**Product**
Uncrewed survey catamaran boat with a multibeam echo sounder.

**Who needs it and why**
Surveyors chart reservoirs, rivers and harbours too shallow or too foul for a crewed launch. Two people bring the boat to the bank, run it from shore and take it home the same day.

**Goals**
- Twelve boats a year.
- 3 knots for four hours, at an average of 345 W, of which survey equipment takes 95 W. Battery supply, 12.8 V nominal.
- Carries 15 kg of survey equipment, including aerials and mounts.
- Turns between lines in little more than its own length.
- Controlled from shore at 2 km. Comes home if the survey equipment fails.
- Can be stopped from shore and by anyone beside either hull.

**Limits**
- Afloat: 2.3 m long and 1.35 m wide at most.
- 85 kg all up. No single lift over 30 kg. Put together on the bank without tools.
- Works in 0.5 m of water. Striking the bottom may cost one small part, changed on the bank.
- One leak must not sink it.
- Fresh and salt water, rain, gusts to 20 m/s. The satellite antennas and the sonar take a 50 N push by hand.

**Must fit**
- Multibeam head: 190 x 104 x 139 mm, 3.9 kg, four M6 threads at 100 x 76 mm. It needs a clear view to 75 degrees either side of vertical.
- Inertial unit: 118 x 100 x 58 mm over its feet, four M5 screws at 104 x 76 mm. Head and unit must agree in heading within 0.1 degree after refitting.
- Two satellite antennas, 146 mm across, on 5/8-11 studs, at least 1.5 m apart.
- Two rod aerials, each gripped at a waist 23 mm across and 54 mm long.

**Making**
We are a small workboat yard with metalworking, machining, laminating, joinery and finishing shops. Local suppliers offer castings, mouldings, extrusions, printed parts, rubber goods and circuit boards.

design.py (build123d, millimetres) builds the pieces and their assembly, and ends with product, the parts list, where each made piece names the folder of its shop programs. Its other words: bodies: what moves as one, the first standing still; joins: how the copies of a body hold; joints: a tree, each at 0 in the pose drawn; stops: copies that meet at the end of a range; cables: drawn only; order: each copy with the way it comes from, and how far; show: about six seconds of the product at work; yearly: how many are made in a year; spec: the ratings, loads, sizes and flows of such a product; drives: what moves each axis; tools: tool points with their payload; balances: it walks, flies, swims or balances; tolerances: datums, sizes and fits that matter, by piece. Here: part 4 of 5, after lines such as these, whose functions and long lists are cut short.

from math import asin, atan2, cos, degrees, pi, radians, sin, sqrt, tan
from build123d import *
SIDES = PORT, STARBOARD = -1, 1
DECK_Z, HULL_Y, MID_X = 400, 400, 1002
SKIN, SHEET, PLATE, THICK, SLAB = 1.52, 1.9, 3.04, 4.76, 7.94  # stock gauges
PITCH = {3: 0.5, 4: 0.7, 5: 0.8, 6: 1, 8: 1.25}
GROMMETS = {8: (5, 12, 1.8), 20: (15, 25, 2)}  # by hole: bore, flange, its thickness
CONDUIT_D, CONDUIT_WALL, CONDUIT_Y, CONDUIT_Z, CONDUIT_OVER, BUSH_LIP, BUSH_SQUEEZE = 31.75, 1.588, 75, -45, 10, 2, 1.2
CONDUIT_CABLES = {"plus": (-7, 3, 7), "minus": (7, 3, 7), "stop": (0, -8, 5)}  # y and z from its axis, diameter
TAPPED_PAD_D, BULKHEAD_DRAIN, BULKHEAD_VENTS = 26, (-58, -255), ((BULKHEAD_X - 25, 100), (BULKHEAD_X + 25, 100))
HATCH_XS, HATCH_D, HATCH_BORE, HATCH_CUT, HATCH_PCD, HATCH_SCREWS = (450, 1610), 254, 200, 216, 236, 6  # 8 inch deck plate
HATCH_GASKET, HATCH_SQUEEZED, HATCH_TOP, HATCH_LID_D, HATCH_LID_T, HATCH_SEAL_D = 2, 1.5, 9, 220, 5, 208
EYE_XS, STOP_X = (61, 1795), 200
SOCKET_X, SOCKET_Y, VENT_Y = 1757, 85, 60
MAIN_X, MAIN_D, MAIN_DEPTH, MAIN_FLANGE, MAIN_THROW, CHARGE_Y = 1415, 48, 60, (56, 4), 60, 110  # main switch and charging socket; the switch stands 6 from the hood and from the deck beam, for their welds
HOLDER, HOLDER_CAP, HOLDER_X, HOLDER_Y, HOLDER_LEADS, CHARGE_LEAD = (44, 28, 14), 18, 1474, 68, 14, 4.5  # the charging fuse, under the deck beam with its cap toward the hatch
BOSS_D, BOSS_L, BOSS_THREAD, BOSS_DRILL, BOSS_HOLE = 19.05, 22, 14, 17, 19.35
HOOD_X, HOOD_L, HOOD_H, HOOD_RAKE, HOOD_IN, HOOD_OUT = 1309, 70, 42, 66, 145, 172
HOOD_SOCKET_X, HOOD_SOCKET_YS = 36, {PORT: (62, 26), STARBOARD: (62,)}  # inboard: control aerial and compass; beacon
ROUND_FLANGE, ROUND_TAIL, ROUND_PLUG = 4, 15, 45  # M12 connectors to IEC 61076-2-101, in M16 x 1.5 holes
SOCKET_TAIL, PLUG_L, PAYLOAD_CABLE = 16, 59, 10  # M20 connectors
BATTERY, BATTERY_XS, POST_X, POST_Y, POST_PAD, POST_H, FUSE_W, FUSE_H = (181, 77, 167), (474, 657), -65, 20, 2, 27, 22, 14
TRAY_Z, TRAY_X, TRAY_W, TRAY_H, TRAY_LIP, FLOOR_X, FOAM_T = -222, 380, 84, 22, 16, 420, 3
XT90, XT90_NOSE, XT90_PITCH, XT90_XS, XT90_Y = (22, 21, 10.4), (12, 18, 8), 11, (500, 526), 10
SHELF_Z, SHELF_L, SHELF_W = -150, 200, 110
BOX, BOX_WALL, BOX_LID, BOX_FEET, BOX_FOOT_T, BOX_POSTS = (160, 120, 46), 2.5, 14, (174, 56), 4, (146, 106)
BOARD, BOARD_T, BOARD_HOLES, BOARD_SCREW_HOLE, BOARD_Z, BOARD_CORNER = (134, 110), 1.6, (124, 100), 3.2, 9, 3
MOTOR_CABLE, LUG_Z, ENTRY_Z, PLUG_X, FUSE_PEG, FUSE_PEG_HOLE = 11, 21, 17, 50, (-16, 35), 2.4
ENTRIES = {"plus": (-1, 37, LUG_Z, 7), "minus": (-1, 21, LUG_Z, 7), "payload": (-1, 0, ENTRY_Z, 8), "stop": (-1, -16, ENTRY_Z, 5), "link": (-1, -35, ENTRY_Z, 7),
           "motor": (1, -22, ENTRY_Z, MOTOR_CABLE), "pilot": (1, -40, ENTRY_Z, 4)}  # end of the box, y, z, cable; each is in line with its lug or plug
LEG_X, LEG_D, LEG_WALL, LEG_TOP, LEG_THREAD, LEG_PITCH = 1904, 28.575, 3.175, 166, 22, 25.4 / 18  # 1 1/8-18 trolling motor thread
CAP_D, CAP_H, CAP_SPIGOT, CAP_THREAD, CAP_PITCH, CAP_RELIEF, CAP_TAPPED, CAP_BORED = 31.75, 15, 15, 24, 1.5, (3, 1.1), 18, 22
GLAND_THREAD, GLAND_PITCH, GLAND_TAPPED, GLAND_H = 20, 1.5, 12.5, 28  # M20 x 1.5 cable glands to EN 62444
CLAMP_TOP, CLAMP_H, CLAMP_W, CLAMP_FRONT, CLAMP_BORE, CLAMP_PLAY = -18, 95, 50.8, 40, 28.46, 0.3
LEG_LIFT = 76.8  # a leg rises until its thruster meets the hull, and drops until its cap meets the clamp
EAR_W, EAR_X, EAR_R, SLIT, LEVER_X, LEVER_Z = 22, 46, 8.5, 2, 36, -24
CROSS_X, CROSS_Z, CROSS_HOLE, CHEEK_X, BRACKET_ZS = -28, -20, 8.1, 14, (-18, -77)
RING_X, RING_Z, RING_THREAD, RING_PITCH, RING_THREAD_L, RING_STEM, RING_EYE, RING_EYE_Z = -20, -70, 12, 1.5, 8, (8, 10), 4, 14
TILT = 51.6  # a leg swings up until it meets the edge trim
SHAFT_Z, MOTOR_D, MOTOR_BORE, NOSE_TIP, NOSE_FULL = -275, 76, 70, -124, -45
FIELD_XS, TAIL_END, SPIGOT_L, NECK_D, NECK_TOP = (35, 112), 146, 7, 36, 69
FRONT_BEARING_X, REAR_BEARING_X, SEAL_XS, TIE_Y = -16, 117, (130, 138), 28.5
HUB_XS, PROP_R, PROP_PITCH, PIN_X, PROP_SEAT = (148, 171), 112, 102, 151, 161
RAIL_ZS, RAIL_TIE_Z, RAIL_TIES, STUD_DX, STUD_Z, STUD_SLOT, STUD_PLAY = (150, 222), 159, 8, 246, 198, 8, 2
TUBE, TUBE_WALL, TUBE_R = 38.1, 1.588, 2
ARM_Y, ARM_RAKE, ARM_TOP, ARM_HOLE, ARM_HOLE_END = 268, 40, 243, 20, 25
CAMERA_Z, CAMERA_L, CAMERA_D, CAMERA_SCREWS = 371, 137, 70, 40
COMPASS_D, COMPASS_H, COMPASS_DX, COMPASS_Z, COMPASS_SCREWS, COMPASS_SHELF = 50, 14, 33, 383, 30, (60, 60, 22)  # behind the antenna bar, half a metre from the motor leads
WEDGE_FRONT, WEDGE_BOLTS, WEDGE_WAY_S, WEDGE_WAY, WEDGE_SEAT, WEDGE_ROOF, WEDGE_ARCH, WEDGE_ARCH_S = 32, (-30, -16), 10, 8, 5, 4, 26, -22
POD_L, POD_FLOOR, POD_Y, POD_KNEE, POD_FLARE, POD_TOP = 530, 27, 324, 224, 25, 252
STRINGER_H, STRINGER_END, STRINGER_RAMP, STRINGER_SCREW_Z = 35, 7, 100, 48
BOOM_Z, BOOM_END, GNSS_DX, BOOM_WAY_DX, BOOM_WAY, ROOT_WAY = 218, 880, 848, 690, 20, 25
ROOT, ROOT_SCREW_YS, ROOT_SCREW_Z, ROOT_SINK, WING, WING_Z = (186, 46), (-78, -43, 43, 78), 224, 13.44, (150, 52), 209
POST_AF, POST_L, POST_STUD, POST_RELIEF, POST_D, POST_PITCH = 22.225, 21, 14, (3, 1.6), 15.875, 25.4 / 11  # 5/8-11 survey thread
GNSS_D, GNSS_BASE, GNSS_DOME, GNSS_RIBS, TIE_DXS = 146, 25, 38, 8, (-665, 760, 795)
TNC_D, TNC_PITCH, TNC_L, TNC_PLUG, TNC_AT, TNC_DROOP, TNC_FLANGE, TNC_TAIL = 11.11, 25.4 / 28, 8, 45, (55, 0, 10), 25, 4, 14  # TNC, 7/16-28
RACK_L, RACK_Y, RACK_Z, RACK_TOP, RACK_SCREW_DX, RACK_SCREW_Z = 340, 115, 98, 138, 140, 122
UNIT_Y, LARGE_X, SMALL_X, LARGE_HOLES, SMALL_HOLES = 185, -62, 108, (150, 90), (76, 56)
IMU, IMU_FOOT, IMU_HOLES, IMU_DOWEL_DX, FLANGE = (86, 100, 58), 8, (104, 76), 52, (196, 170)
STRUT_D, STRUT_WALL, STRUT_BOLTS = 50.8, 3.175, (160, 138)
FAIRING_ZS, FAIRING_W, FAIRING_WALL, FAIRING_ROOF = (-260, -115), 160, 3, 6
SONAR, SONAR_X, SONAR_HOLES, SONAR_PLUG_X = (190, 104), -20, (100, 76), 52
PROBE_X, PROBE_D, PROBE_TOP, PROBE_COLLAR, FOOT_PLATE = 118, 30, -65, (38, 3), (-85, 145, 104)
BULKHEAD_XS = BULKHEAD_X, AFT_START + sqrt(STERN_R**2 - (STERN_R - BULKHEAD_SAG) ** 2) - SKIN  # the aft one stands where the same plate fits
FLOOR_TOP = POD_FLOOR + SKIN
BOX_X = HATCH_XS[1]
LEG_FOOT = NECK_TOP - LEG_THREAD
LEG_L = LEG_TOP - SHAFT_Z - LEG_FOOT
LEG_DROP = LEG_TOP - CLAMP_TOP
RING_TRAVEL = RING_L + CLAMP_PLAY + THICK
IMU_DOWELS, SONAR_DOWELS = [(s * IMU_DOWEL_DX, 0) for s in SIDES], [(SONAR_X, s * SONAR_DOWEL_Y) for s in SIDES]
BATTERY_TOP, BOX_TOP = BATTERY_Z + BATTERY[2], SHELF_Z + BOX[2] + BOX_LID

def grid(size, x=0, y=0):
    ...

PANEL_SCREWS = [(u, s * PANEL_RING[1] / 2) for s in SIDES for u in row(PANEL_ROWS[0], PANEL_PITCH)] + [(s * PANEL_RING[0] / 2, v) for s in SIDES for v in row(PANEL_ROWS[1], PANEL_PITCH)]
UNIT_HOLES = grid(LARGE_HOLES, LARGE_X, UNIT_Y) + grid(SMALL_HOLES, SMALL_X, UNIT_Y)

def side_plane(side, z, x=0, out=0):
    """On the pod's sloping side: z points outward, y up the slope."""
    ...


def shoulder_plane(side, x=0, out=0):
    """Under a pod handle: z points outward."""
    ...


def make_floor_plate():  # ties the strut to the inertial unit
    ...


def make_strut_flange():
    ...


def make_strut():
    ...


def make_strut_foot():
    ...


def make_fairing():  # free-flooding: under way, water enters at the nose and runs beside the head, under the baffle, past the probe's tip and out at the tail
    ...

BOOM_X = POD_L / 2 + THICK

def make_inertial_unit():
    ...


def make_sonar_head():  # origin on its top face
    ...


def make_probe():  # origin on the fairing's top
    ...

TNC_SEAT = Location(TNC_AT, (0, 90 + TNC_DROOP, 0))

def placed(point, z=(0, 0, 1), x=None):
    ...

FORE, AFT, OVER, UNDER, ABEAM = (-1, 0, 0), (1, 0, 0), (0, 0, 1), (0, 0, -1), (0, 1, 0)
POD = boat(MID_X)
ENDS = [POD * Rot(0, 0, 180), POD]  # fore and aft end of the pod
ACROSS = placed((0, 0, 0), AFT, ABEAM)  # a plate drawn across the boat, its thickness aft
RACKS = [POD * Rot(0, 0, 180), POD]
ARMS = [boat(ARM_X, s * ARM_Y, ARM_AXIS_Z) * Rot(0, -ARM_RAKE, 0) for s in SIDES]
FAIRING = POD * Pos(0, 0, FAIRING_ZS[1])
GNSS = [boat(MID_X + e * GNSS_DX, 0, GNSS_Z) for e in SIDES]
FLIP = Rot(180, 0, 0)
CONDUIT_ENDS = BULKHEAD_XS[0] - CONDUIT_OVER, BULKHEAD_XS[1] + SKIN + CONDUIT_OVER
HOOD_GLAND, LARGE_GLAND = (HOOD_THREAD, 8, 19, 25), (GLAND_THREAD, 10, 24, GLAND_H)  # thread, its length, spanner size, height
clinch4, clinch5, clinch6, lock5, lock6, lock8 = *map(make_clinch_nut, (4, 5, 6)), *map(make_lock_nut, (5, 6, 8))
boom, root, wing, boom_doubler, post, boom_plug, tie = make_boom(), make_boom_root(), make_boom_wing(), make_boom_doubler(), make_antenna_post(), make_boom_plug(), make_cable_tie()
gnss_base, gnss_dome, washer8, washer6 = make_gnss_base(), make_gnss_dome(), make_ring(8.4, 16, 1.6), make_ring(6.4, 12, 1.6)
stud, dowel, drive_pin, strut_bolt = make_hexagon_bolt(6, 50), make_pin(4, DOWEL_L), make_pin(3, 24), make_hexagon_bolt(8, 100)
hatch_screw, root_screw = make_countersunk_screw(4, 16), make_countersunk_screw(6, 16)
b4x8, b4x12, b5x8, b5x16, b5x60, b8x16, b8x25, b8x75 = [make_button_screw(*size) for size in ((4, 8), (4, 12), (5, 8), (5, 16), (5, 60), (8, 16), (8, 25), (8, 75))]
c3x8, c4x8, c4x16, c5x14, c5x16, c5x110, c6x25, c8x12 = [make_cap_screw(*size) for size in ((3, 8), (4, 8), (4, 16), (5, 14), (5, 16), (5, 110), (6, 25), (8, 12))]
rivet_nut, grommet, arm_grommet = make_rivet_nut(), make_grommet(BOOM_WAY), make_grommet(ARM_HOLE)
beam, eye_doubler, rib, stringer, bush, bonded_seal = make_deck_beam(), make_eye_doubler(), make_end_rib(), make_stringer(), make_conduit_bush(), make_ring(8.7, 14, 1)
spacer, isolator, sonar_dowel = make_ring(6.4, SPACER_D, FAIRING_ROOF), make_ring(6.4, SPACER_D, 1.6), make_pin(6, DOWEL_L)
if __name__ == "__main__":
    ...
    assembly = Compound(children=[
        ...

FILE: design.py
        *[r * Pos(x, y, RACK_Z) * FLIP * b4x8 for r in RACKS for x, y in UNIT_HOLES],  # Unit screw
        POD * Pos(0, 0, FLOOR_TOP) * make_floor_plate(),  # Floor plate-1
        *[POD * Pos(x, y, POD_FLOOR - THICK) * dowel for x, y in IMU_DOWELS],  # Dowel
        POD * Pos(0, 0, FLOOR_TOP + SLAB) * make_inertial_unit(),  # Inertial unit-1
        *[POD * Pos(x, y, FLOOR_TOP + SLAB + IMU_FOOT) * c5x14 for x, y in grid(IMU_HOLES)],  # Inertial unit screw
        POD * Pos(0, 0, POD_FLOOR - THICK) * make_strut_flange(),  # Strut flange-1
        FAIRING * Pos(0, 0, THICK) * make_strut(),  # Strut-1
        FAIRING * make_strut_foot(),  # Strut foot-1
        *[POD * Pos(x, y, FLOOR_TOP + SLAB) * bonded_seal for x, y in grid(STRUT_BOLTS)],  # Bonded seal
        *[POD * Pos(x, y, FLOOR_TOP + SLAB + 1) * strut_bolt for x, y in grid(STRUT_BOLTS)],  # Strut bolt
        *[POD * Pos(x, y, POD_FLOOR - THICK) * FLIP * washer8 for x, y in grid(STRUT_BOLTS)],  # Strut washer
        *[POD * Pos(x, y, POD_FLOOR - THICK - 1.6) * FLIP * lock8 for x, y in grid(STRUT_BOLTS)],  # Strut nut
        FAIRING * make_fairing(),  # Fairing-1
        FAIRING * Pos(0, 0, -FAIRING_ROOF) * make_sonar_head(),  # Sonar head-1
        FAIRING * Pos(PROBE_X, 0, 0) * make_probe(),  # Sound velocity probe-1
        *[FAIRING * Pos(x, y, THICK) * FLIP * sonar_dowel for x, y in SONAR_DOWELS],  # Sonar dowel
        *[FAIRING * Pos(x, y, -FAIRING_ROOF) * spacer for x, y in grid(SONAR_HOLES, SONAR_X)],  # Sonar spacer
        *[FAIRING * Pos(x, y, THICK) * isolator for x, y in grid(SONAR_HOLES, SONAR_X)],  # Isolating washer
        *[FAIRING * Pos(x, y, THICK + 1.6) * washer6 for x, y in grid(SONAR_HOLES, SONAR_X)],  # Sonar washer
        *[FAIRING * Pos(x, y, THICK + 2 * 1.6) * c6x25 for x, y in grid(SONAR_HOLES, SONAR_X)],  # Sonar screw
        *[e * Pos(POD_L / 2, 0, 0) * ACROSS * root for e in ENDS],  # Boom root
        *[e * Pos(0, 0, BOOM_Z) * boom for e in ENDS],  # Boom
        *[e * placed((BOOM_X, s * TUBE / 2, WING_Z), (0, 0, s)) * wing for e in ENDS for s in SIDES],  # Boom wing
        *[e * placed((BOOM_X, y, ROOT_SCREW_Z), AFT) * root_screw for e in ENDS for y in ROOT_SCREW_YS],  # Root screw
        *[e * placed((BOOM_END, 0, BOOM_Z), AFT) * boom_plug for e in ENDS],  # Boom plug
        *[e * Pos(BOOM_WAY_DX, 0, BOOM_Z + TUBE / 2) * grommet for e in ENDS],  # Boom grommet
        *[g * Pos(0, 0, -POST_L) * post for g in GNSS],  # Antenna post
        *[g * Pos(0, 0, -POST_L - TUBE_WALL) * FLIP * c8x12 for g in GNSS],  # Post screw
        *[g * gnss_base for g in GNSS],  # Antenna base
        *[g * Pos(0, 0, GNSS_BASE) * gnss_dome for g in GNSS],  # Antenna dome
        *[POD * Pos(x, 0, BOOM_Z) * tie for x in TIE_DXS],  # Boom tie
    ])


RED, WHITE, BLACK, BARE = "#a50f15 paint", "#f1f0ea paint", "black paint", "aluminium"
SHEET_ALLOY, BAR_ALLOY, TUBE_ALLOY = "aluminium 5052-H32", "aluminium 6061-T6", "aluminium 6063-T6"
THRUSTER = "trolling motor lower unit, brushed DC 12 V 320 W, 1500 rpm, 140 N"


def made(material, finish, *names, **more):
    return {name: {"folder": name.lower().replace(" ", "_"), "material": material, "finish": finish, **more} for name in names}


def standard(size, *names):
    return {name: {"bought": size, "finish": "stainless steel"} for name in names}  # all A4 stainless


def thread(male, d, pitch, start, end):
    point = lambda p: list(p) if isinstance(p, tuple) else [0, 0, p]
    return {"male": male, "d": d, "pitch": pitch, "from": point(start), "to": point(end)}


def tapped(d, places, start, end):
    return [thread(False, d, PITCH[d], (x, y, start), (x, y, end)) for x, y in places]


def unit(sold_as, material, finish, grams, *threads, **more):
    return {"bought": sold_as, "material": material, "finish": finish, "grams": grams, **({"threads": list(threads)} if threads else {}), **more}


STOP, GNSS_UNIT = "emergency stop button 22 mm, 36 mm head, twist release, 2 NC, IP67", "GNSS survey antenna, 5/8-11 mount, TNC, 5 V"
OMNI_WHITE, OMNI_GREY = "2.4 GHz omni aerial 8 dBi with its N-mount Wi-Fi radio, 24 V 7 W passive PoE", "868 MHz collinear aerial 5 dBi, N socket"
CAMERA_UNIT, BEACON_UNIT = "bullet network camera, IP67, 24 V 4 W passive PoE", "amber LED beacon 5 V 2 W, M12 stud"
NUT_12, NUT_20 = "locknut M12 x 1.5, nylon", "locknut M20 x 1.5, nylon"
ROUND = {"Hull": "M12 A, 8 pins, 30 V, 2 A a pin, IP67", "Beacon": "M12 B, 5 pins, IP67", "Compass": "M12 A, 5 pins, CAN and 5 V, IP67", "Network": "M12 X, 8 pins, four pairs for data and passive PoE, IP67", "Aerial lead": "coaxial 50 ohm, M12 coupling, IP67"}
LARGE = {"Motor": "2 poles, 32 A", "Charge": "3 poles, 30 A", "Payload": "2 poles of 20 A and 6 data pins", "Sonar": "12 poles, for the sonar's cable"}  # each is keyed differently
MAIN_SWITCH = "rotary changeover switch 1-0-2, 2 poles, 32 V 50 A, IP67, M48 single-hole mount"
pieces = {
    **made(SHEET_ALLOY, RED, "Left hull side", "Right hull side", "Hull bottom", "Transom", "Strut flange", "Strut foot"),
    **made(SHEET_ALLOY, BARE, "Transom doubler", "Bulkhead", "Bow bulkhead", "Tray floor", "Battery tray", "Drive shelf", "Coaming", "Deck beam", "Eye doubler",
           "Boom doubler", "End rib", "Stringer", "Panel backing", "Rack", "Floor plate", "Rear panel"),
    **made(SHEET_ALLOY, WHITE, "Deck", "Bridge pad", "Port hood", "Starboard hood", "Hood end", "Gland plate", "Front frame", "Rear frame", "Window lip", "Foot rail", "Side rail", "Arch foot", "Antenna bar",
           "Pod shell", "Pod top", "Pod front", "Pod back", "Panel ring", "Pod lid", "Boom root", "Boom wing"),
    **made(SHEET_ALLOY, BLACK, "Bracket back", "Bracket cheek"),
    **made(TUBE_ALLOY, WHITE, "Port arm", "Starboard arm", "Boom"),
    **made(TUBE_ALLOY, BARE, "Conduit"),
    **made(BAR_ALLOY, RED, "Strut"),
    **made(BAR_ALLOY, BARE, "Blind boss"),
    **made(BAR_ALLOY, "black anodised", "Leg clamp"),
    **made(BAR_ALLOY, "black anodised", "Leg cap", threads=[thread(True, CAP_THREAD, CAP_PITCH, -CAP_SPIGOT, -CAP_RELIEF[0]), thread(False, GLAND_THREAD, GLAND_PITCH, CAP_H, CAP_H - GLAND_TAPPED)]),
    **made(BAR_ALLOY, "black anodised", "Leg", threads=[thread(True, LEG_D, LEG_PITCH, 0, LEG_THREAD), thread(False, CAP_THREAD, CAP_PITCH, LEG_L, LEG_L - CAP_TAPPED)]),
    **made("stainless steel 316", "stainless steel", "Antenna post", threads=[thread(True, POST_D, POST_PITCH, POST_L + POST_RELIEF[0], POST_L + POST_STUD), thread(False, 8, PITCH[8], 0, BOSS_THREAD)]),
    **made("foam", "black foam", "Hatch gasket", "Panel gasket", "Lid gasket", "Battery pad"),  # soft closed-cell EPDM, 35 kPa at 25%
    **made("PA12", "light grey plastic", "Aerial saddle", "Aerial strap"),
    **made("PA12", "black plastic", "Beacon wedge"),
    **made("PA12", RED, "Fairing"),
    **made("FR4", "green", "Drive board"),
    **made(SHEET_ALLOY, BARE, "Tapped pad", "Stud pad", "Lid rib", "Ledge rib", "Cross rib", "Boss web", "Gland flange"),
    **made(SHEET_ALLOY, WHITE, "Frame pad", "Pod guide"),
    **made(SHEET_ALLOY, BLACK, "Thrust stop"),
    **made(SHEET_ALLOY, BLACK, "Tapped cheek", threads=[thread(False, RING_THREAD, RING_PITCH, (RING_X, RING_Z, -THICK / 2), (RING_X, RING_Z, THICK / 2))]),
    **made(BAR_ALLOY, BARE, "Ring screw", threads=[thread(True, RING_THREAD, RING_PITCH, 0, RING_THREAD_L)]),
    **made(SHEET_ALLOY, WHITE, "Compass shelf"),
    **standard("CLINCH M6", "Boom nut", "Arch nut"), **standard("CLINCH M5", "Rack nut"), **standard("CLINCH M4", "Shelf nut"), **standard("ISO4017 M6x50", "Pod stud"),
    **standard("ISO10642 M4x16", "Hatch screw"), **standard("ISO10642 M6x16", "Root screw"), **standard("ISO4017 M8x100", "Strut bolt"),
    **standard("ISO7380 M4x8", "Unit screw", "Compass screw"), **standard("ISO7380 M4x12", "Panel screw"), **standard("ISO7380 M5x8", "Rack screw"), **standard("ISO7380 M5x16", "Camera screw"),
    **standard("ISO7380 M5x60", "Aerial screw"), **standard("ISO7380 M8x16", "Handle screw"), **standard("ISO7380 M8x25", "Bracket screw"), **standard("ISO7380 M8x75", "Cross bolt"),
    **standard("ISO4762 M3x8", "Board screw"), **standard("ISO4762 M4x8", "Box screw"), **standard("ISO4762 M4x16", "Box lid screw"), **standard("ISO4762 M5x14", "Inertial unit screw"),
    **standard("ISO4762 M5x16", "Wedge screw"), **standard("ISO4762 M6x25", "Sonar screw"), **standard("ISO4762 M8x12", "Post screw"),
    **standard("ISO7040 M5", "Aerial nut"), **standard("ISO7040 M6", "Terminal nut", "Fuse nut", "Lever nut"), **standard("ISO7040 M8", "Cross nut", "Propeller nut", "Strut nut"),
    **standard("ISO7089 M8", "Propeller washer", "Strut washer"), **standard("ISO7089 M6", "Sonar washer"), **standard("ISO2338 3x24", "Drive pin"),
    "Isolating washer": unit("insulating washer M6, 6.4 x 14 x 1.6, glass-epoxy G10", "FR4", "green", 0.4),
    "Sonar spacer": unit("insulating spacer M6, 6.4 x 14 x 6, glass-epoxy G10", "FR4", "green", 1.4),
    "Dowel": unit("dowel pin 4 x 20, stainless, ground to 0.01 to 0.02 play in the inertial unit's holes", "stainless steel 316", "stainless steel", 2),
    "Sonar dowel": unit("insulating dowel pin 6 x 20, glass-epoxy G10, ground to 0.01 to 0.02 play in the head's holes", "FR4", "green", 1),
    "Arch bolt": unit("knurled thumb screw DIN 464 M6 x 16, stainless", "stainless steel 316", "stainless steel", 29, thread(True, 6, PITCH[6], 0, -16)),
    "Hatch O-ring": {"bought": "ORING 205x3"},
    "Edge trim": unit("U edge trim 9 x 8 for 2 mm sheet, EPDM, by the metre", "rubber EPDM", "black rubber", 240),
    "Wedge nut": unit("blind rivet nut M5, flat head, sheet 0.5-3, stainless", "stainless steel 316", "stainless steel", 2, thread(False, 5, PITCH[5], -3.5, -9), set=True),
    **{name: unit(f"rubber grommet for a {hole} mm hole, {hole} x {GROMMETS[hole][0]}, 1.5 mm panel", "rubber", "black rubber", hole / 12, flexible=True)
       for name, hole in (("Wedge grommet", WEDGE_WAY), ("Arm grommet", ARM_HOLE), ("Boom grommet", BOOM_WAY))},
    "Hatch ring": unit("deck plate ring 8 inch, ASA", "ASA", "white plastic", 160, thread(False, HATCH_BORE, 4, HATCH_TOP, -12)),
    "Hatch lid": unit("screw-in deck plate lid 8 inch, ASA", "ASA", "white plastic", 190, thread(True, HATCH_BORE, 4, 0, -10)),
    "Handle": unit("bridge handle 250, M8 holes 216 apart, glass-filled nylon", "PA6-GF30", "black plastic", 85),
    "Eye bolt": unit("eye bolt DIN580 M8, 140 kg, stainless A2", "stainless steel 304", "stainless steel", 47, thread(True, 8, PITCH[8], -13, 0)),
    "Stop button body": unit(STOP, "PA6", "yellow plastic", 28, thread(True, 22, 1.5, 0, -14)),
    "Stop button head": unit(STOP, "PA6", "red plastic", 12),
    "Stop button nut": unit("panel nut M22 x 1.5, nylon", "PA6", "black plastic", 3, thread(False, 22, 1.5, 0, 6)),
    "Main switch": unit(MAIN_SWITCH, "PA6-GF30", "black plastic", 125, thread(True, MAIN_D, 1.5, 0, -14)),
    "Main switch knob": unit(MAIN_SWITCH, "PA6", "black plastic", 12),
    "Main switch nut": unit("ring nut M48 x 1.5, nylon", "PA6", "black plastic", 6, thread(False, MAIN_D, 1.5, 0, 7)),
    **{f"{use} socket": unit(f"sealed panel socket, {kind}, IP68, M20", "PA6", "black plastic", 22, thread(True, 20, 1.5, 0, -SOCKET_TAIL), thread(True, 24, 1.5, 8, 20)) for use, kind in LARGE.items()},
    **{f"{use} plug": unit(f"sealed cable plug, {LARGE[use]}, keyed, IP68", "PA6", finish, 35, thread(False, 24, 1.5, 8, 20))
       for use, finish in (("Motor", "#1f55c8 plastic"), ("Payload", "black plastic"), ("Sonar", "black plastic"))},
    "Charge cap": unit("sealing cap for an M20 panel socket, IP68", "PA6", "black plastic", 6, thread(False, 24, 1.5, 8, 20)),
    **dict.fromkeys(("Socket nut", "Large gland nut"), unit(NUT_20, "PA6", "black plastic", 2, thread(False, 20, 1.5, 0, 6))),
    **dict.fromkeys(("Vent nut", "Small gland nut", "Beacon nut"), unit(NUT_12, "PA6", "black plastic", 1, thread(False, 12, 1.5, 0, 5))),
    "Hood gland": {"bought": "GLAND M16", "finish": "black plastic"},
    "Antenna socket": unit("sealed TNC bulkhead feed-through, M12 x 1.5", "brass C360", "nickel", 20, thread(True, 12, 1.5, 0, -TNC_TAIL), thread(True, TNC_D, TNC_PITCH, TNC_FLANGE, TNC_FLANGE + TNC_L)),
    "Antenna plug": unit("TNC cable plug with boot, IP67", "brass C360", "black rubber", 14, thread(False, TNC_D, TNC_PITCH, 1, TNC_L)),
    "Aerial boot": unit("strain relief boot for an N plug", "rubber", "black rubber", 4),
    **dict.fromkeys(("Large gland", "Leg gland"), unit("cable gland M20 x 1.5 with sealing ring, cable 6 to 13 mm, nylon, IP68", "PA6", "black plastic", 10, thread(True, GLAND_THREAD, GLAND_PITCH, 0, -LARGE_GLAND[1]))),
    **{f"{use} socket": unit(f"circular connector {kind}, panel, front mount, insulating body", "PBT-GF30", "black plastic", 12, thread(True, 16, 1.5, -ROUND_TAIL, 0), thread(False, 12, 1, -5, ROUND_FLANGE))
       for use, kind in ROUND.items()},
    **{f"{use} plug": unit(f"circular cable plug {kind}, straight", "PA6", "black plastic", 24, thread(True, 12, 1, -4, ROUND_FLANGE)) for use, kind in ROUND.items()},
    "Panel socket nut": unit("panel nut M16 x 1.5, nickel-plated brass", "brass C360", "nickel", 3, thread(False, 16, 1.5, 0, 3)),
    "Bonded seal": unit("bonded seal M8, 8.7 x 14 x 1, stainless and nitrile", "stainless steel 316", "stainless steel", 0.6),
    "Rack seal": unit("bonded seal M5, 5.7 x 10 x 1, stainless and nitrile", "stainless steel 316", "stainless steel", 0.3),
    "Conduit bush": unit("split cable sealing plug for 1 1/4 inch tube, two 7 mm and one 5 mm cable, EPDM", "rubber EPDM", "black rubber", 12),
    "Battery socket": unit("XT90-S socket, keyed, anti-spark, 45 A", "PA6", "yellow plastic", 9),
    "Battery plug": unit("XT90 plug, keyed, 45 A", "PA6", "yellow plastic", 8),
    "Membrane vent": unit("membrane vent M12 x 1.5, IP68", "PA6", "white plastic", 3, thread(True, 12, 1.5, 0, -10)),
    **dict.fromkeys(("Drain plug", "Blanking plug"), unit("hexagon plug M12 x 1.5 with sealing washer, nylon", "PA6", "black plastic", 3, thread(True, 12, 1.5, 0, -10))),
    "Battery": unit("LiFePO4 battery 12.8 V 30 Ah, 50 A, with protection board and thermistor", "ABS", "dark grey plastic", 3200, *[thread(True, 6, PITCH[6], (POST_X, s * POST_Y, BATTERY[2] + POST_PAD), (POST_X, s * POST_Y, BATTERY[2] + POST_H)) for s in SIDES]),
    "Terminal fuse": unit("battery terminal fuse 40 A, 58 V, for an M6 stud", "PBT-GF30", "red plastic", 25),
    "Fuse bush": unit("insulating shoulder washer M6, 6.2 x 12 x 1.6, neck 8 x 1.5, glass-epoxy G10", "FR4", "green", 0.4),
    "Fuse lug": unit("ring terminal 6 mm2, M8, tinned", "copper", "tin", 2.5),
    "Terminal lug": unit("ring terminal 6 mm2, M6, tinned", "copper", "tin", 2),
    "Terminal boot": unit("insulating terminal boot, tall, for an M6 stud and a 6 mm2 lead, EPDM", "rubber EPDM", "black rubber", 5),
    "Fuse boot": unit("insulating terminal boot, low, for an M6 stud and a 6 mm2 lead, EPDM", "rubber EPDM", "red rubber", 3),
    "Charge fuse holder": unit("sealed in-line blade fuse holder with a 25 A fuse, 32 V, 4 mm2 leads, on a self-adhesive mount", "PA6", "black plastic", 22),
    "Battery strap": unit("hook-and-loop webbing strap 25 x 600", "fabric", "black fabric", 15, flexible=True),
    "Drive box": unit("flanged enclosure base 160 x 120 x 46, IP66, with membrane entries", "PC", "light grey plastic", 150, *tapped(3, grid(BOARD_HOLES), BOARD_Z, 1.5), *tapped(4, grid(BOX_POSTS), BOX[2], BOX[2] - 12)),
    "Drive box lid": unit("enclosure lid 160 x 120 with seal, IP66", "PC", "light grey plastic", 75),
    "Autopilot": unit("drone autopilot with two CAN ports, Ethernet and an isolated serial port, 5 V 2.5 W", "ABS", "black plastic", 40),
    "Radio receiver": unit("long-range control receiver with telemetry, 868 MHz, 5 V 0.5 W", "ABS", "black plastic", 15),
    "Kill relay": unit("radio-control relay switch, 2 NO contacts of 2 A, open without a signal, 5 V 0.4 W", "ABS", "black plastic", 20),
    "GNSS compass": unit("GNSS receiver with antenna and compass, CAN, IP67, 5 V 0.5 W", "ASA", "white plastic", 40, *tapped(4, [(s * COMPASS_SCREWS / 2, 0) for s in SIDES], 0, 8)),
    "Cam lever": unit("quick-release cam lever M6 x 32", "aluminium 6061-T6", "stainless steel", 40, thread(True, 6, PITCH[6], -EAR_W + 6, -EAR_W - 10)),
    "Split ring": unit("split key ring 20, inside 16.8, wire 1.6 x 1.2, stainless", "stainless spring steel 301", "stainless steel", 1.6),
    "Thruster nose": unit(THRUSTER, "aluminium A380", BLACK, 620, thread(False, LEG_D, LEG_PITCH, NECK_TOP, LEG_FOOT), *[thread(False, 5, PITCH[5], (FIELD_XS[0] + SPIGOT_L, s * TIE_Y, 0), (FIELD_XS[0] - 10, s * TIE_Y, 0)) for s in SIDES]),
    "Field tube": unit(THRUSTER, "mild steel S235", BLACK, 675),
    "Field magnet": unit(THRUSTER, "ferrite", "dark grey", 123),  # Y30BH
    "Thruster tail": unit(THRUSTER, "aluminium A380", BLACK, 280),
    "Brush ring": unit(THRUSTER, "bakelite", "brown plastic", 12),
    "Brush": unit(THRUSTER, "carbon", "black", 3),
    "Bearing outer ring": unit(THRUSTER, "bearing steel 100Cr6", "steel", 14),  # 6000
    "Bearing inner ring": unit(THRUSTER, "bearing steel 100Cr6", "steel", 5),
    "Shaft seal": unit(THRUSTER, "rubber NBR", "black rubber", 4),  # 10 x 22 x 7
    "Housing O-ring": unit(THRUSTER, "rubber NBR", "black rubber", 1),
    "Bolt O-ring": unit(THRUSTER, "rubber NBR", "black rubber", 0.1),
    "Through bolt": unit(THRUSTER, "stainless steel 316", "stainless steel", 18, thread(True, 5, PITCH[5], -88, -110)),
    "Armature": unit(THRUSTER, "stainless steel 316", "copper", 280, thread(True, 8, PITCH[8], (PROP_SEAT - 1, 0, 0), (HUB_XS[1] + 2, 0, 0))),  # shaft, commutator and end turns
    "Armature stack": unit(THRUSTER, "electrical steel M400-50A", "steel", 570),
    "Propeller": unit("weedless two-blade propeller 9 x 4 inch, left hand, for a 10 mm shaft with drive pin", "PA6-GF30", "black plastic", 150),
    "Bridge knob": unit("knurled hand knob 38, M8 x 20 stud", "PA6-GF30", "black plastic", 35, thread(True, 8, PITCH[8], 0, -20)),
    "Thumb nut": unit("star knob 32, M6 through bush, DIN 6336", "PA6-GF30", "black plastic", 14, thread(False, 6, PITCH[6], 0, 20)),
    "Lid screw": unit("D-ring thumb screw M8 x 12 with flange, stainless", "stainless steel 316", "chrome", 32, thread(True, 8, PITCH[8], 0, -12)),
    "Grey aerial": unit(OMNI_GREY, "glass fibre", "#56606b plastic", 170),
    "Aerial ferrule": unit(OMNI_GREY, "aluminium 6061-T6", "aluminium", 60),
    "Grey aerial socket": unit(OMNI_GREY, "brass C360", "nickel", 35),
    "White aerial": unit(OMNI_WHITE, "glass fibre", "white plastic", 170),
    "Aerial cap": unit(OMNI_WHITE, "PVC", "black plastic", 6),
    "White aerial socket": unit(OMNI_WHITE, "brass C360", "nickel", 35),
    "Data radio": unit(OMNI_WHITE, "ASA", "black plastic", 180),
    "Camera body": unit(CAMERA_UNIT, "aluminium A380", "white plastic", 270, *tapped(5, [(0, s * CAMERA_SCREWS / 2) for s in SIDES], 0, 12)),
    "Camera face": unit(CAMERA_UNIT, "glass", "black plastic", 30),
    "Beacon base": unit(BEACON_UNIT, "ABS", "black plastic", 70, thread(True, 12, 1.5, 0, -10)),
    "Beacon lens": unit(BEACON_UNIT, "PC", "#ff7a10 plastic", 25),
    "Coax socket": unit("bulkhead coaxial socket with surge arrester and O-ring, M12", "brass C360", "nickel", 45, thread(True, 12, 1.5, 0, -10)),
    "Inline connector": unit("sealed inline connector, 6 poles, on a self-adhesive mount", "PA6", "#30343c plastic", 40),
    "Sonar processor": unit("multibeam sonar processor, 24 V 35 W", "aluminium 6061-T6", "dark grey paint", 1700, *tapped(4, grid(LARGE_HOLES), 0, 10)),
    "Computer": unit("fanless survey computer, 24 V 25 W", "aluminium 6061-T6", "black paint", 1200, *tapped(4, grid(LARGE_HOLES), 0, 10)),
    "Ethernet switch": unit("5-port Ethernet switch with passive 24 V PoE on two ports, 24 V 4 W", "aluminium 6061-T6", "blue paint", 280, *tapped(4, grid(SMALL_HOLES), 0, 10)),
    "Converter": unit("isolated DC converter 12 V to 24 V, 150 W", "aluminium 6061-T6", "aluminium", 450, *tapped(4, grid(SMALL_HOLES), 0, 10)),
    "Inertial unit": unit("GNSS-aided inertial navigation unit, two antennas, 24 V 7 W", "aluminium 6061-T6", "#c8501e paint", 800),
    "Sonar head": unit("compact multibeam sonar head, 400 kHz", "titanium grade 2", "black rubber", 3900, *tapped(6, grid(SONAR_HOLES, SONAR_X), 0, -14)),
    "Sound velocity probe": unit("sound velocity sensor, 24 V 0.5 W", "titanium grade 2", "grey", 350),
    "Antenna base": unit(GNSS_UNIT, "aluminium A380", "black paint", 280, thread(False, POST_D, POST_PITCH, 0, POST_STUD + 3), thread(True, TNC_D, TNC_PITCH, TNC_AT, tuple((TNC_SEAT * Pos(0, 0, TNC_L)).position))),
    "Antenna dome": unit(GNSS_UNIT, "ASA", "white plastic", 120),
    "Boom plug": unit("ribbed tube end plug 38.1 x 38.1", "LDPE", "white plastic", 9),
    "Boom tie": unit("cable tie 200 x 4.8, black nylon", "PA6", "black plastic", 1, flexible=True),
}


# ---------------------------------------------------------------- joins and order of assembly
def copies(name, count, first=1):
    return [f"{name}-{k}" for k in range(first, first + count)]


def pairs(how, one, *others):
    return [[other, one, how] for other in others]


def put(names, way=OVER, travel=60):
    return {"put": [names] if isinstance(names, str) else list(names), "from": list(way), "travel": travel}


def lead(names, *moves):
    return {"put": [names] if isinstance(names, str) else list(names), "path": [list(m) for m in moves]}


def in_place(names, how):
    return {"put": list(names), "in_place": how}


def group(name, first, *steps):
    return {"group": name, "steps": [{"put": [first] if isinstance(first, str) else first}, *steps]}


def against(way):
    return tuple(-v for v in way)


# Screws that enter a hull or the pod by an open thread are set in thread sealant, and the legs in their motors and caps in anaerobic locking sealant.
# The other screws without a lock nut take threadlocker; hand screws go in greased.
# The arch comes off the bridge, then the pod with its booms, and the bridge off its hulls, by hand screws and plugs, as does the pod's lid; they are drawn fastened, as one body
NAME = {PORT: "port", STARBOARD: "starboard"}
FIXED_PARTS = (("Thruster nose", 1), ("Field tube", 1), ("Field magnet", 2), ("Thruster tail", 1), ("Brush ring", 1), ("Brush", 2), ("Bearing outer ring", 2), ("Shaft seal", 2), ("Housing O-ring", 2), ("Bolt O-ring", 2), ("Through bolt", 2))
joins, order, bodies, joints, stops, drives = [], [], {"boat": []}, [], [], []

for k, side in enumerate(SIDES):
    of = lambda name, count=1, first=1: copies(name, count, k * count + first)
    one = lambda name, first=1: f"{name}-{k + first}"
    name, out, inward, hood = NAME[side], (0, side, 0), (0, -side, 0), f"{NAME[side].capitalize()} hood-1"
    cheeks, arch_sockets, socket_nuts = [one("Bracket cheek"), one("Tapped cheek")], (["Aerial lead socket-1", "Compass socket-1"], ["Beacon socket-1"])[k], copies("Panel socket nut", 2 - k, 2 * k + 1)
    sides, deck_bosses, transom_bosses = (one("Left hull side"), one("Right hull side")), of("Blind boss", 8), of("Blind boss", 2, 17)
    case = [c for part, count in FIXED_PARTS for c in of(part, count)]
    rotor = [one("Armature"), one("Armature stack"), *of("Bearing inner ring", 2)]
    to_hatch = lambda x, y, drop, hatch: ((0, 0, -drop), (hatch - x, -y, 0), (0, 0, 300))
    fore_battery, over_lip = BATTERY_XS[0], ((0, 0, TRAY_LIP - FOAM_T), (HATCH_XS[0] - BATTERY_XS[0], 0, 0), (0, 0, 260))
    # TIG welds throughout
    joins += pairs("weld", one("Hull bottom"), *sides, one("Transom"), *of("Bulkhead", 2), one("Tray floor"), one("Drive shelf"))
    joins += [j for s in sides for j in pairs("weld", s, one("Transom"), one("Deck"), *of("Bulkhead", 2), one("Bow bulkhead"), one("Tray floor"))] + pairs("weld", *sides)
    joins += pairs("weld", one("Conduit"), *of("Bulkhead", 2)) + pairs("weld", one("Battery tray"), one("Tray floor"), of("Bulkhead", 2)[0])
    joins += [[p, b, "weld"] for p, b in zip(of("Tapped pad", 2, 5), of("Bulkhead", 2))]
    joins += pairs("weld", one("Transom doubler"), one("Transom"), *transom_bosses) + pairs("weld", hood, one("Hood end"), one("Gland plate"))
    joins += pairs("weld", one("Bracket back"), *cheeks, one("Thrust stop")) + pairs("weld", one("Thrust stop"), *cheeks)
    joins += pairs("weld", one("Deck"), one("Transom"), *of("Coaming", 2), *of("Bridge pad", 2), *of("Frame pad", 2), *of("Tapped pad", 2), *of("Deck beam", 2), one("Eye doubler"), hood, one("Hood end"), one("Gland plate"))
    joins += [[b, plate, "weld"] for b, plate in zip(deck_bosses, [one("Deck"), one("Eye doubler"), one("Deck"), one("Deck"), *[beam for beam in of("Deck beam", 2) for _ in SIDES]])]
    joins += pairs("glue", one("Deck"), *of("Bulkhead", 2), one("Bow bulkhead"))  # sealant, laid through the hatches after coating: until then these seams vent the closed compartments
    joins += pairs("press", one("Drive shelf"), *of("Shelf nut", 4)) + pairs("press", one("Conduit"), *of("Conduit bush", 2))
    joins += [[p, s, "press"] for p, s in zip(of("Battery plug", 2), of("Battery socket", 2))]  # it holds by its sprung contacts and pulls out by hand
    joins += pairs("rests", of("Battery", 2)[0], *of("Battery socket", 2))  # on their leads, under the hatch
    joins += pairs("glue", one("Deck"), one("Edge trim")) + pairs("glue", one("Battery tray"), *of("Battery pad", 2))
    joins += pairs("glue", one("Leg"), one("Thruster nose"), one("Leg cap"))  # the locking sealant
    joins += pairs("glue", of("Deck beam", 2)[1], one("Charge fuse holder")) + pairs("linked", one("Ring screw"), one("Split ring"))
    joins += [[b, n, "press"] for pole in ("Terminal", "Fuse") for b, n in zip(of(f"{pole} boot", 2), of(f"{pole} nut", 2))]  # pulled off by hand
    joins += [[s, b, "tie"] for s, b in zip(of("Battery strap", 2), of("Battery", 2))] + pairs("tie", one("Battery tray"), *of("Battery strap", 2))  # hook and loop, opened by hand
    order += [
        group(f"{name} shelf", one("Drive shelf"), put(of("Shelf nut", 4), UNDER, 10)),
        *[group(f"{name} bulkhead {n + 1}", b, put(p, way, 10)) for n, (b, p, way) in enumerate(zip(of("Bulkhead", 2), of("Tapped pad", 2, 5), (AFT, FORE)))],
        group(f"{name} transom", one("Transom doubler"), put(transom_bosses, FORE), put(one("Transom"), AFT)),
        group(f"{name} deck", one("Deck"), put([*of("Coaming", 2), *of("Deck beam", 2), *of("Tapped pad", 2), one("Eye doubler")], UNDER), put(deck_bosses, UNDER),
              put([*of("Bridge pad", 2), *of("Frame pad", 2), hood]), put(one("Hood end"), out), put(one("Gland plate"), inward)),
        group(f"{name} bracket", one("Bracket back"), put(one("Thrust stop"), AFT), put(cheeks, AFT)),
        group(f"{name} ring screw", one("Ring screw"), in_place([one("Split ring")], "threaded")),
        group(f"{name} leg", case + rotor, put(one("Drive pin"), OVER, 30), put(one("Propeller"), AFT), put(one("Propeller washer"), AFT), put(one("Propeller nut"), AFT), put(one("Leg"), OVER, 40)),
        *[group(f"{name} battery {n + 1}", b, put([fuse, minus], OVER, 30), put([plus, nut], OVER, 30), put(bush, OVER, 30), put(cap, OVER, 30), put(boots, OVER, 30)) for n, (b, fuse, minus, plus, nut, bush, cap, *boots) in
          enumerate(zip(*[of(piece, 2) for piece in ("Battery", "Terminal fuse", "Terminal lug", "Fuse lug", "Terminal nut", "Fuse bush", "Fuse nut", "Terminal boot", "Fuse boot")]))],
        group(f"{name} drive box", one("Drive box"), put(one("Drive board")), put(of("Board screw", 4))),
        group(f"{name} hull", one("Hull bottom"),
              put(f"@{name} bulkhead 1"), put(f"@{name} bulkhead 2"), put(one("Tray floor")), put(one("Battery tray")), put(one("Conduit"), FORE, 620), put(f"@{name} shelf"),
              put(sides[0], (0, -1, 0), 120), put(sides[1], ABEAM, 120), put(one("Bow bulkhead"), OVER, 160), put(f"@{name} transom", AFT), put(f"@{name} deck"),
              in_place([one("Edge trim")], "wound"),  # after the powder coat and the leak test; a strip, pushed on round the edge
              put([one("Stop button body"), one("Stop button head")]), lead(one("Stop button nut"), *to_hatch(STOP_X, 0, 45, HATCH_XS[0])),
              put(arch_sockets), *[lead(n, *to_hatch(HOOD_X + HOOD_SOCKET_X, -side * y, HOOD_H + 25, HATCH_XS[1])) for n, y in zip(socket_nuts, HOOD_SOCKET_YS[side])],
              put([one("Motor socket"), one("Charge socket"), one("Membrane vent"), *of("Membrane vent", 2, 3)]),
              lead(one("Socket nut"), *to_hatch(SOCKET_X, -side * SOCKET_Y, 25, HATCH_XS[1])), lead(one("Socket nut", 3), *to_hatch(MAIN_X, -side * CHARGE_Y, 25, HATCH_XS[1])),
              lead(one("Vent nut"), *to_hatch(SOCKET_X, side * VENT_Y, 25, HATCH_XS[1])),
              put([one("Main switch"), one("Main switch knob")], OVER, 80), lead(one("Main switch nut"), *to_hatch(MAIN_X, 0, MAIN_DEPTH + 5, HATCH_XS[1])),
              lead(one("Charge fuse holder"), *to_hatch(HOLDER_X, -side * HOLDER_Y, 10, HATCH_XS[1])),
              put(one("Charge cap")), put(of("Handle", 2)), put(of("Handle screw", 4)), put(of("Eye bolt", 2)),
              put(one("Drain plug"), AFT), put([one("Hood gland"), one("Hull socket")], inward),
              *[lead(p, (15 * way, 0, 0), (0, 0, 150), (hatch - x - 15 * way, -BULKHEAD_DRAIN[0], 0), (0, 0, 200)) for p, x, way, hatch in zip(of("Drain plug", 2, 3), BULKHEAD_XS, SIDES, HATCH_XS)],
              *[lead(b, (20 * way, 0, 0), (hatch - x - 20 * way, -CONDUIT_Y / 2, 0), (0, 0, 100)) for b, x, way, hatch in zip(of("Conduit bush", 2), CONDUIT_ENDS, SIDES, HATCH_XS)],
              put(f"@{name} drive box", OVER, 200), put(of("Box screw", 4), OVER, 200), put(one("Drive box lid"), OVER, 150), put(of("Box lid screw", 4), OVER, 150),
              *[put(["Autopilot-1", "Radio receiver-1", "Kill relay-1"], OVER, 120)] * (side == PORT),
              put(of("Hatch gasket", 2)), put(of("Hatch ring", 2)), put(of("Hatch screw", 2 * HATCH_SCREWS)), put(of("Hatch O-ring", 2)),
              *[lead(p, (0, 0, 2 * TRAY_H), (HATCH_XS[0] - x, 0, 0), (0, 0, 260)) for p, x in zip(of("Battery pad", 2), BATTERY_XS)],
              # the first battery slides aft, and is strapped down before the second goes in
              lead(f"@{name} battery 2", (0, 0, 1), (fore_battery - BATTERY_XS[1], 0, 0), *over_lip), in_place(of("Battery strap", 2)[1:], "tied"),
              lead(f"@{name} battery 1", *over_lip), in_place(of("Battery strap", 2)[:1], "tied"),
              put(of("Battery socket", 2), OVER, 100), lead(of("Battery plug", 2), (0, XT90_NOSE[0], 0), (0, 0, 100)), put(of("Hatch lid", 2)),
              put(f"@{name} bracket", AFT), put(of("Bracket screw", 2), AFT, 100), put(one("Leg clamp"), AFT, 80), put(one("Cross bolt"), out, 90), put(one("Cross nut"), inward),
              put(f"@{name} leg", UNDER, 350), put(one("Leg cap")), put(one("Leg gland")), put(one("Cam lever"), out), put(f"@{name} ring screw", out, 70), put(one("Lever nut"), inward), put(one("Motor plug"))),
    ]
    bodies[f"{name} ring screw"] = [one("Ring screw"), one("Split ring")]
    bodies[f"{name} clamp"] = [one("Leg clamp"), one("Cam lever"), one("Lever nut")]
    bodies[f"{name} leg"] = [one("Leg"), one("Leg cap"), one("Leg gland"), *case]
    bodies[f"{name} propeller"] = [*rotor, one("Drive pin"), one("Propeller"), one("Propeller washer"), one("Propeller nut")]
    bodies[f"{name} stop"] = [one("Stop button head")]
    bodies[f"{name} main switch"] = [one("Main switch knob")]
    shaft, on_clamp = [LEG_X, side * HULL_Y, DECK_Z + SHAFT_Z], lambda x, z: [LEG_X + x, side * HULL_Y, DECK_Z + CLAMP_TOP + z]
    joints += [
        {"name": f"{name} ring screw", "type": "screw", "on": "boat", "moves": f"{name} ring screw", "at": on_clamp(RING_X, RING_Z), "axis": list(out), "pitch": RING_PITCH,
         "range": [0, 360 * RING_TRAVEL / RING_PITCH], "comes_out": True},  # four turns free it, and then it pulls straight out
        {"name": f"{name} tilt", "type": "hinge", "on": "boat", "moves": f"{name} clamp", "at": on_clamp(CROSS_X, CROSS_Z), "axis": [0, -1, 0], "range": [0, TILT],
         "after": {f"{name} ring screw": 360 * RING_TRAVEL / RING_PITCH}, "holds_by": [one("Ring screw"), one("Leg clamp")]},
        {"name": f"{name} leg", "type": "turn-slide", "on": f"{name} clamp", "moves": f"{name} leg", "at": shaft, "axis": [0, 0, 1], "range": {"slide": [-LEG_DROP, LEG_LIFT], "turn": [-90, 90]},
         "holds_by": [one("Leg clamp"), one("Leg")]},  # set afloat or on a stand; the cam lever is drawn shut
        {"name": f"{name} propeller", "type": "hinge", "on": f"{name} leg", "moves": f"{name} propeller", "at": shaft, "axis": [1, 0, 0]},
        {"name": f"{name} stop", "type": "slide", "on": "boat", "moves": f"{name} stop", "at": [STOP_X, side * HULL_Y, DECK_Z + 36], "axis": [0, 0, -1], "range": [0, 3], "holds_by": [one("Stop button head"), one("Stop button body")]},
        {"name": f"{name} main switch", "type": "hinge", "on": "boat", "moves": f"{name} main switch", "at": [MAIN_X, side * HULL_Y, DECK_Z], "axis": [0, 0, 1], "range": [0, 2 * MAIN_THROW],
         "holds_by": [one("Main switch knob"), one("Main switch")]},
    ]
    for end, x, lid in zip(("fore", "aft"), HATCH_XS, of("Hatch lid", 2)):
        bodies[f"{name} {end} hatch"] = [lid]
        joints += [{"name": f"{name} {end} hatch", "type": "screw", "on": "boat", "moves": f"{name} {end} hatch", "at": [x, side * HULL_Y, DECK_Z], "axis": [0, 0, 1], "pitch": 4, "range": [0, 900], "comes_out": True}]
    stops += [{"joint": f"{name} leg.slide", "at": -LEG_DROP, "between": [one("Leg cap"), one("Leg clamp")]}, {"joint": f"{name} leg.slide", "at": LEG_LIFT, "between": [one("Thruster nose"), one("Hull bottom")]},
              {"joint": f"{name} tilt", "at": 0, "between": [one("Leg clamp"), one("Thrust stop")]}, {"joint": f"{name} tilt", "at": TILT, "between": [one("Leg"), one("Edge trim")]}]
    drives += [{"joint": f"{name} propeller", "by": [one("Field tube"), one("Armature")], "rated": 1.6, "peak": 2.0, "speed": 9000, "brake": False}]  # 25 A rated; the board limits it to 30 A; 1500 rpm

FRAMES, ARM_COPIES = ("Front frame-1", "Rear frame-1"), ("Port arm-1", "Starboard arm-1")
SHOULDERS = [tuple(shoulder_plane(s).z_dir) for s in SIDES]
FLANKS = [tuple(side_plane(s, STUD_Z).z_dir) for s in SIDES]
ARM_UP, TNC_WAY = (-sin(radians(ARM_RAKE)), 0, cos(radians(ARM_RAKE))), Plane(TNC_SEAT).z_dir
LID_RIBS = copies("Lid rib", 4)
joins += pairs("glue", "Drive box lid-1", "Autopilot-1", "Radio receiver-1", "Kill relay-1") + pairs("glue", "Pod lid-1", "Inline connector-1", "Lid gasket-1")  # foam tape
joins += pairs("glue", "Pod lid-1", "Gland flange-1")  # bedded in polyurethane sealant
joins += [j for k, f in enumerate(FRAMES) for j in pairs("weld", f, *copies("Foot rail", 2), *copies("Side rail", 2), *copies("Pod guide", 2, 2 * k + 1), f"Window lip-{k + 1}")]
joins += [j for k, a in enumerate(ARM_COPIES) for j in pairs("weld", a, "Antenna bar-1", f"Arch foot-{k + 1}")]
joins += [j for p in ("Pod shell-1", "Pod top-1", *copies("Ledge rib", 2)) for j in pairs("weld", p, "Pod front-1", "Pod back-1")] + pairs("weld", "Pod shell-1", "Pod top-1")
joins += pairs("weld", "Pod front-1", "Boom doubler-1") + pairs("weld", "Pod back-1", "Boom doubler-2", "Panel backing-1") + pairs("weld", "Strut-1", "Strut flange-1", "Strut foot-1")
joins += pairs("weld", "Pod top-1", *copies("Blind boss", 8, 21), *copies("Ledge rib", 2), *copies("Cross rib", 2), *copies("Boss web", 4))
joins += pairs("weld", "Pod lid-1", *LID_RIBS) + [[a, b, "weld"] for a, b in zip(LID_RIBS, LID_RIBS[1:] + LID_RIBS[:1])]
joins += pairs("weld", "Pod shell-1", *copies("Stringer", 2), *copies("Stud pad", 4)) + pairs("glue", "Pod shell-1", "Floor plate-1")  # the plate is bedded in sealant
joins += pairs("weld", "End rib-1", "Pod front-1", "Boom doubler-1") + pairs("weld", "End rib-2", "Pod back-1", "Boom doubler-2")
joins += pairs("press", "Floor plate-1", *copies("Dowel", 2)) + pairs("press", "Strut foot-1", *copies("Sonar dowel", 2))
joins += pairs("press", "Rear frame-1", *copies("Arch nut", 4)) + pairs("press", "Grey aerial socket-1", "Aerial boot-1")
joins += pairs("tie", "Boom-1", "Boom tie-1") + pairs("tie", "Boom-2", "Boom tie-2", "Boom tie-3")
joins += pairs("stake", "Port arm-1", *copies("Wedge nut", 2)) + pairs("snap", "Port arm-1", "Wedge grommet-1", *copies("Arm grommet", 2))
RACK_UNITS = (["Sonar processor-1", "Ethernet switch-1"], ["Computer-1", "Converter-1"])
for k, (side, way) in enumerate(zip(SIDES, (FORE, AFT))):
    n, wings, wall, webs = k + 1, copies("Boom wing", 2, 2 * k + 1), ("Pod front-1", "Pod back-1")[k], copies("Boss web", 2, 2 * k + 1)
    joins += pairs("weld", f"Boom-{n}", f"Boom root-{n}", *wings) + pairs("weld", f"Boom root-{n}", *wings) + pairs("press", f"Boom-{n}", f"Boom plug-{n}") + pairs("snap", f"Boom-{n}", f"Boom grommet-{n}")
    joins += pairs("press", f"Boom doubler-{n}", *copies("Boom nut", 4, 4 * k + 1)) + pairs("press", f"Rack-{n}", *copies("Rack nut", 2, 2 * k + 1), *copies("Rack nut", 2, 2 * k + 5))
    joins += pairs("weld", f"Cross rib-{n}", *copies("Ledge rib", 2), *webs) + pairs("weld", wall, *webs)
    order += [
        group(f"boom {n}", f"Boom root-{n}", put(f"Boom-{n}", way), put(wings, way), put(f"Antenna post-{n}"), put(f"Post screw-{n}", UNDER), put(f"Boom plug-{n}", way), put(f"Boom grommet-{n}", OVER, 10),
              put([f"Antenna base-{n}", f"Antenna dome-{n}"]), lead(f"Antenna plug-{n + 2}", TNC_WAY * (TNC_L + 1), (0, 100, 0))),
        group(f"rack {n}", f"Rack-{n}", put(copies("Rack nut", 2, 2 * k + 1), against(FLANKS[k]), 10), put(copies("Rack nut", 2, 2 * k + 5), (0, side, 0), 10), put(RACK_UNITS[k]), put(copies("Unit screw", 8, 8 * k + 1), UNDER, 20)),
        group(f"pod end {n}", f"Boom doubler-{n}", put(copies("Boom nut", 4, 4 * k + 1), against(way), 10), put(wall, way), *[put("Panel backing-1", FORE)] * k, put(f"End rib-{n}", against(way))),
    ]
order += [
    group("pod top", "Pod top-1", put(copies("Blind boss", 4, 25), UNDER), *[put(copies("Blind boss", 2, 21 + 2 * k), against(w)) for k, w in enumerate(SHOULDERS)],
          put(copies("Cross rib", 2), UNDER), put(copies("Ledge rib", 2) + copies("Boss web", 4), UNDER)),
    group("rear panel", "Rear panel-1", put([*copies("Payload socket", 2), "Sonar socket-1", *copies("Network socket", 2), "Antenna socket-2", "Membrane vent-7"], AFT),
          put([*copies("Socket nut", 3, 5), *copies("Panel socket nut", 2, 4), "Small gland nut-1", "Vent nut-3"], FORE)),
    group("lid", "Pod lid-1", put(LID_RIBS[::2], UNDER), put(LID_RIBS[1::2], UNDER), put("Lid gasket-1", UNDER), put("Gland flange-1"), put(["Large gland-1", "Coax socket-1", "Inline connector-1"]),
          put(["Large gland nut-1", "Small gland nut-2"], UNDER)),
    group("fairing", "Fairing-1", put("Sonar head-1", UNDER, 180), put("Sound velocity probe-1", OVER, 140), put(copies("Sonar spacer", 4), OVER, 10)),
    group("sonar", "Strut-1", put("Strut flange-1"), put("Strut foot-1", UNDER), put(copies("Sonar dowel", 2), OVER, 25), put("@fairing", UNDER, 80),
          put(copies("Isolating washer", 4), OVER, 10), put(copies("Sonar washer", 4), OVER, 10), put(copies("Sonar screw", 4), OVER, 30)),
    group("floor plate", "Floor plate-1", put(copies("Dowel", 2)), put("Inertial unit-1"), put(copies("Inertial unit screw", 4))),
    group("pod", "Pod shell-1",
          *[put(copies("Stud pad", 2, 2 * k + 1), against(w)) for k, w in enumerate(FLANKS)], put(copies("Stringer", 2)), put("@pod end 1", FORE), put("@pod end 2", AFT), put("@pod top"),
          *[lead(f"Pod stud-{n + 1}", Vector(FLANKS[n // 2]) * -52, (0, -15 * s, -15), (-100 * e, -105 * s, 0), (0, 0, 150)) for n, (s, e) in enumerate(grid((2, 2)))],
          put("Antenna socket-1", FORE), lead("Blanking plug-1", (-15, 0, 0), (0, 0, -15), (-70, 0, 0), (0, 0, 100)),
          *[step for k, w in enumerate(SHOULDERS) for step in (put(f"Handle-{5 + k}", w), put(copies("Handle screw", 2, 9 + 2 * k), w))],
          *[step for k, s in enumerate(SIDES) for step in (lead(f"@rack {k + 1}", (0, 0, STRINGER_H), (0, -s * 75, 0), (0, 0, 260)), put(copies("Rack seal", 2, 2 * k + 1), FLANKS[k]),
                                                          put(copies("Rack screw", 2, 2 * k + 1), FLANKS[k]), put(copies("Rack screw", 2, 2 * k + 5), (0, -s, 0), 20))],
          put("@floor plate", OVER, 260), put(copies("Bonded seal", 4), OVER, 260), put(copies("Strut bolt", 4), OVER, 340), put("@sonar", UNDER, 120), put(copies("Strut washer", 4), UNDER, 90), put(copies("Strut nut", 4), UNDER, 90),
          put("Panel gasket-1", AFT), put("@rear panel", AFT), put("Panel ring-1", AFT), put(copies("Panel screw", len(PANEL_SCREWS)), AFT), put("Antenna plug-1", FORE),
          *[step for k, w in enumerate((FORE, AFT)) for step in (put(f"@boom {k + 1}", w, 80), put(copies("Root screw", 4, 4 * k + 1), w, 30))],
          put("@lid"), put(copies("Lid screw", 4)), in_place(copies("Boom tie", 3), "tied")),
    group("compass", "Compass shelf-1", put("GNSS compass-1"), put(copies("Compass screw", 2), UNDER, 20)),
    group("arch", "Antenna bar-1", put(ARM_COPIES, FORE), put(copies("Arch foot", 2), FORE),
          put(copies("Aerial saddle", 2), AFT), put(["Aerial ferrule-1", "Grey aerial-1", "Grey aerial socket-1"], AFT), put("Aerial boot-1", UNDER),
          put(["White aerial-1", "Aerial cap-1", "White aerial socket-1", "Data radio-1"], AFT), put(copies("Aerial strap", 2), AFT), put(copies("Aerial screw", 8), AFT, 70), put(copies("Aerial nut", 8), FORE, 20),
          put(["Camera body-1", "Camera face-1"], FORE), put("@compass", AFT), put(copies("Camera screw", 2), AFT, 80),
          put("Wedge grommet-1", ARM_UP, 10), put(copies("Arm grommet", 2), against(ARM_UP), 10), put(copies("Wedge nut", 2), ARM_UP, 20), put("Beacon wedge-1", ARM_UP), put(copies("Wedge screw", 2), ARM_UP, 100), put("Beacon nut-1", ABEAM, 35), put(["Beacon base-1", "Beacon lens-1"])),
    group("rear frame", FRAMES[1], put("Window lip-2", AFT), put(copies("Pod guide", 2, 3), FORE), put(copies("Arch nut", 4), FORE, 10)),
    group("bridge", FRAMES[0], put("Window lip-1", FORE), put(copies("Pod guide", 2) + copies("Foot rail", 2) + copies("Side rail", 2), AFT), put("@rear frame", AFT)),
    {"put": ["@port hull", "@starboard hull"]}, put("@bridge"), put(copies("Bridge knob", 4), OVER, 30),
    put("@pod", OVER, 560), *[put(copies("Thumb nut", 2, 2 * k + 1), w) for k, w in enumerate(FLANKS)],
    lead("@arch", (10, 0, 0), (0, 0, 300)), put(copies("Arch bolt", 4), AFT, 20),
    *[lead(f"Hull plug-{k + 1}", (0, -60 * s, 0), (0, 0, -200)) for k, s in enumerate(SIDES)], put(["Aerial lead plug-1", "Compass plug-1", "Beacon plug-1"], OVER, 20),
    put([*copies("Payload plug", 2), "Sonar plug-1", *copies("Network plug", 2), "Antenna plug-2"], AFT, 20),
]


# ---------------------------------------------------------------- cables
def cable(d, *points, finish="black rubber"):
    """Points are (x, y, height over the decks), then a heading and a body where they are given."""
    through = []
    for k, (x, y, z, *more) in enumerate(points):
        here, before, after = [Vector(*points[n][:3]) for n in (k, max(k - 1, 0), min(k + 1, len(points) - 1))]
        heading = Vector(more[0]) if more else sum((v.normalized() for v in (here - before, after - here) if v.length), Vector())
        through.append([more[1] if len(more) > 1 else "boat", [x, y, DECK_Z + z], list(heading.normalized())])
    return {"d": d, "finish": finish, "through": through}


def aboard(side, *points):
    return [(x, side * HULL_Y + y, *rest) for x, y, *rest in points]


def off(seat, length, way=1):
    """On the axis of a socket, plug or lug, heading out along it or (-1) in."""
    spot = (seat * Pos(0, 0, length)).position
    return spot.X, spot.Y, spot.Z - DECK_Z, tuple(Plane(seat).z_dir * way)


def into_box(side, entry):
    """Through a membrane entry and straight on to its lug or plug on the drive board."""
    end, y, z, d = ENTRIES[entry]
    return aboard(side, *[(BOX_X + end * x, y, SHELF_Z + z, (-end, 0, 0)) for x in (BOX[0] / 2 + 6, PLUG_X)])


def on_switch(side, angle, z, way):
    """A terminal on the side of a main switch."""
    out = Vector(1, 0, 0).rotate(Axis.Z, angle)
    return aboard(side, (MAIN_X + out.X * (MAIN_D / 2 - 1), out.Y * (MAIN_D / 2 - 1), z, tuple(out * way)))


def in_conduit(side, name):
    y, z, d = CONDUIT_CABLES[name]
    return aboard(side, *[(x, CONDUIT_Y + y, CONDUIT_Z + z, AFT) for x in (CONDUIT_ENDS[0] - 4, CONDUIT_ENDS[1] + 4)])


def on_arm(s, n, way, aside=0):
    """Along the port arm and across it."""
    spot, heading = (ARMS[0] * Pos(s, aside, n)).position, Vector(way).rotate(Axis.Y, -ARM_RAKE)
    return spot.X, spot.Y, spot.Z - DECK_Z, tuple(heading)


def from_unit(x, y, z=RACK_Z + 20):
    """Out of the inboard face of a unit on a rack, with the length of a plug kept straight."""
    way = -1 if y > 0 else 1
    return [(x, y + way * run, z, (0, way, 0)) for run in (0, PLUG_ROOM)]


def to_unit(*place):
    return [(x, y, z, against(way)) for x, y, z, way in reversed(from_unit(*place))]


XT90_Z, SPLICE_X, BREAKOUT, PLUG_ROOM, ROUND_END = BATTERY_TOP + XT90[2] / 2, 712, (1390, 100, -85), 40, ROUND_FLANGE + ROUND_PLUG
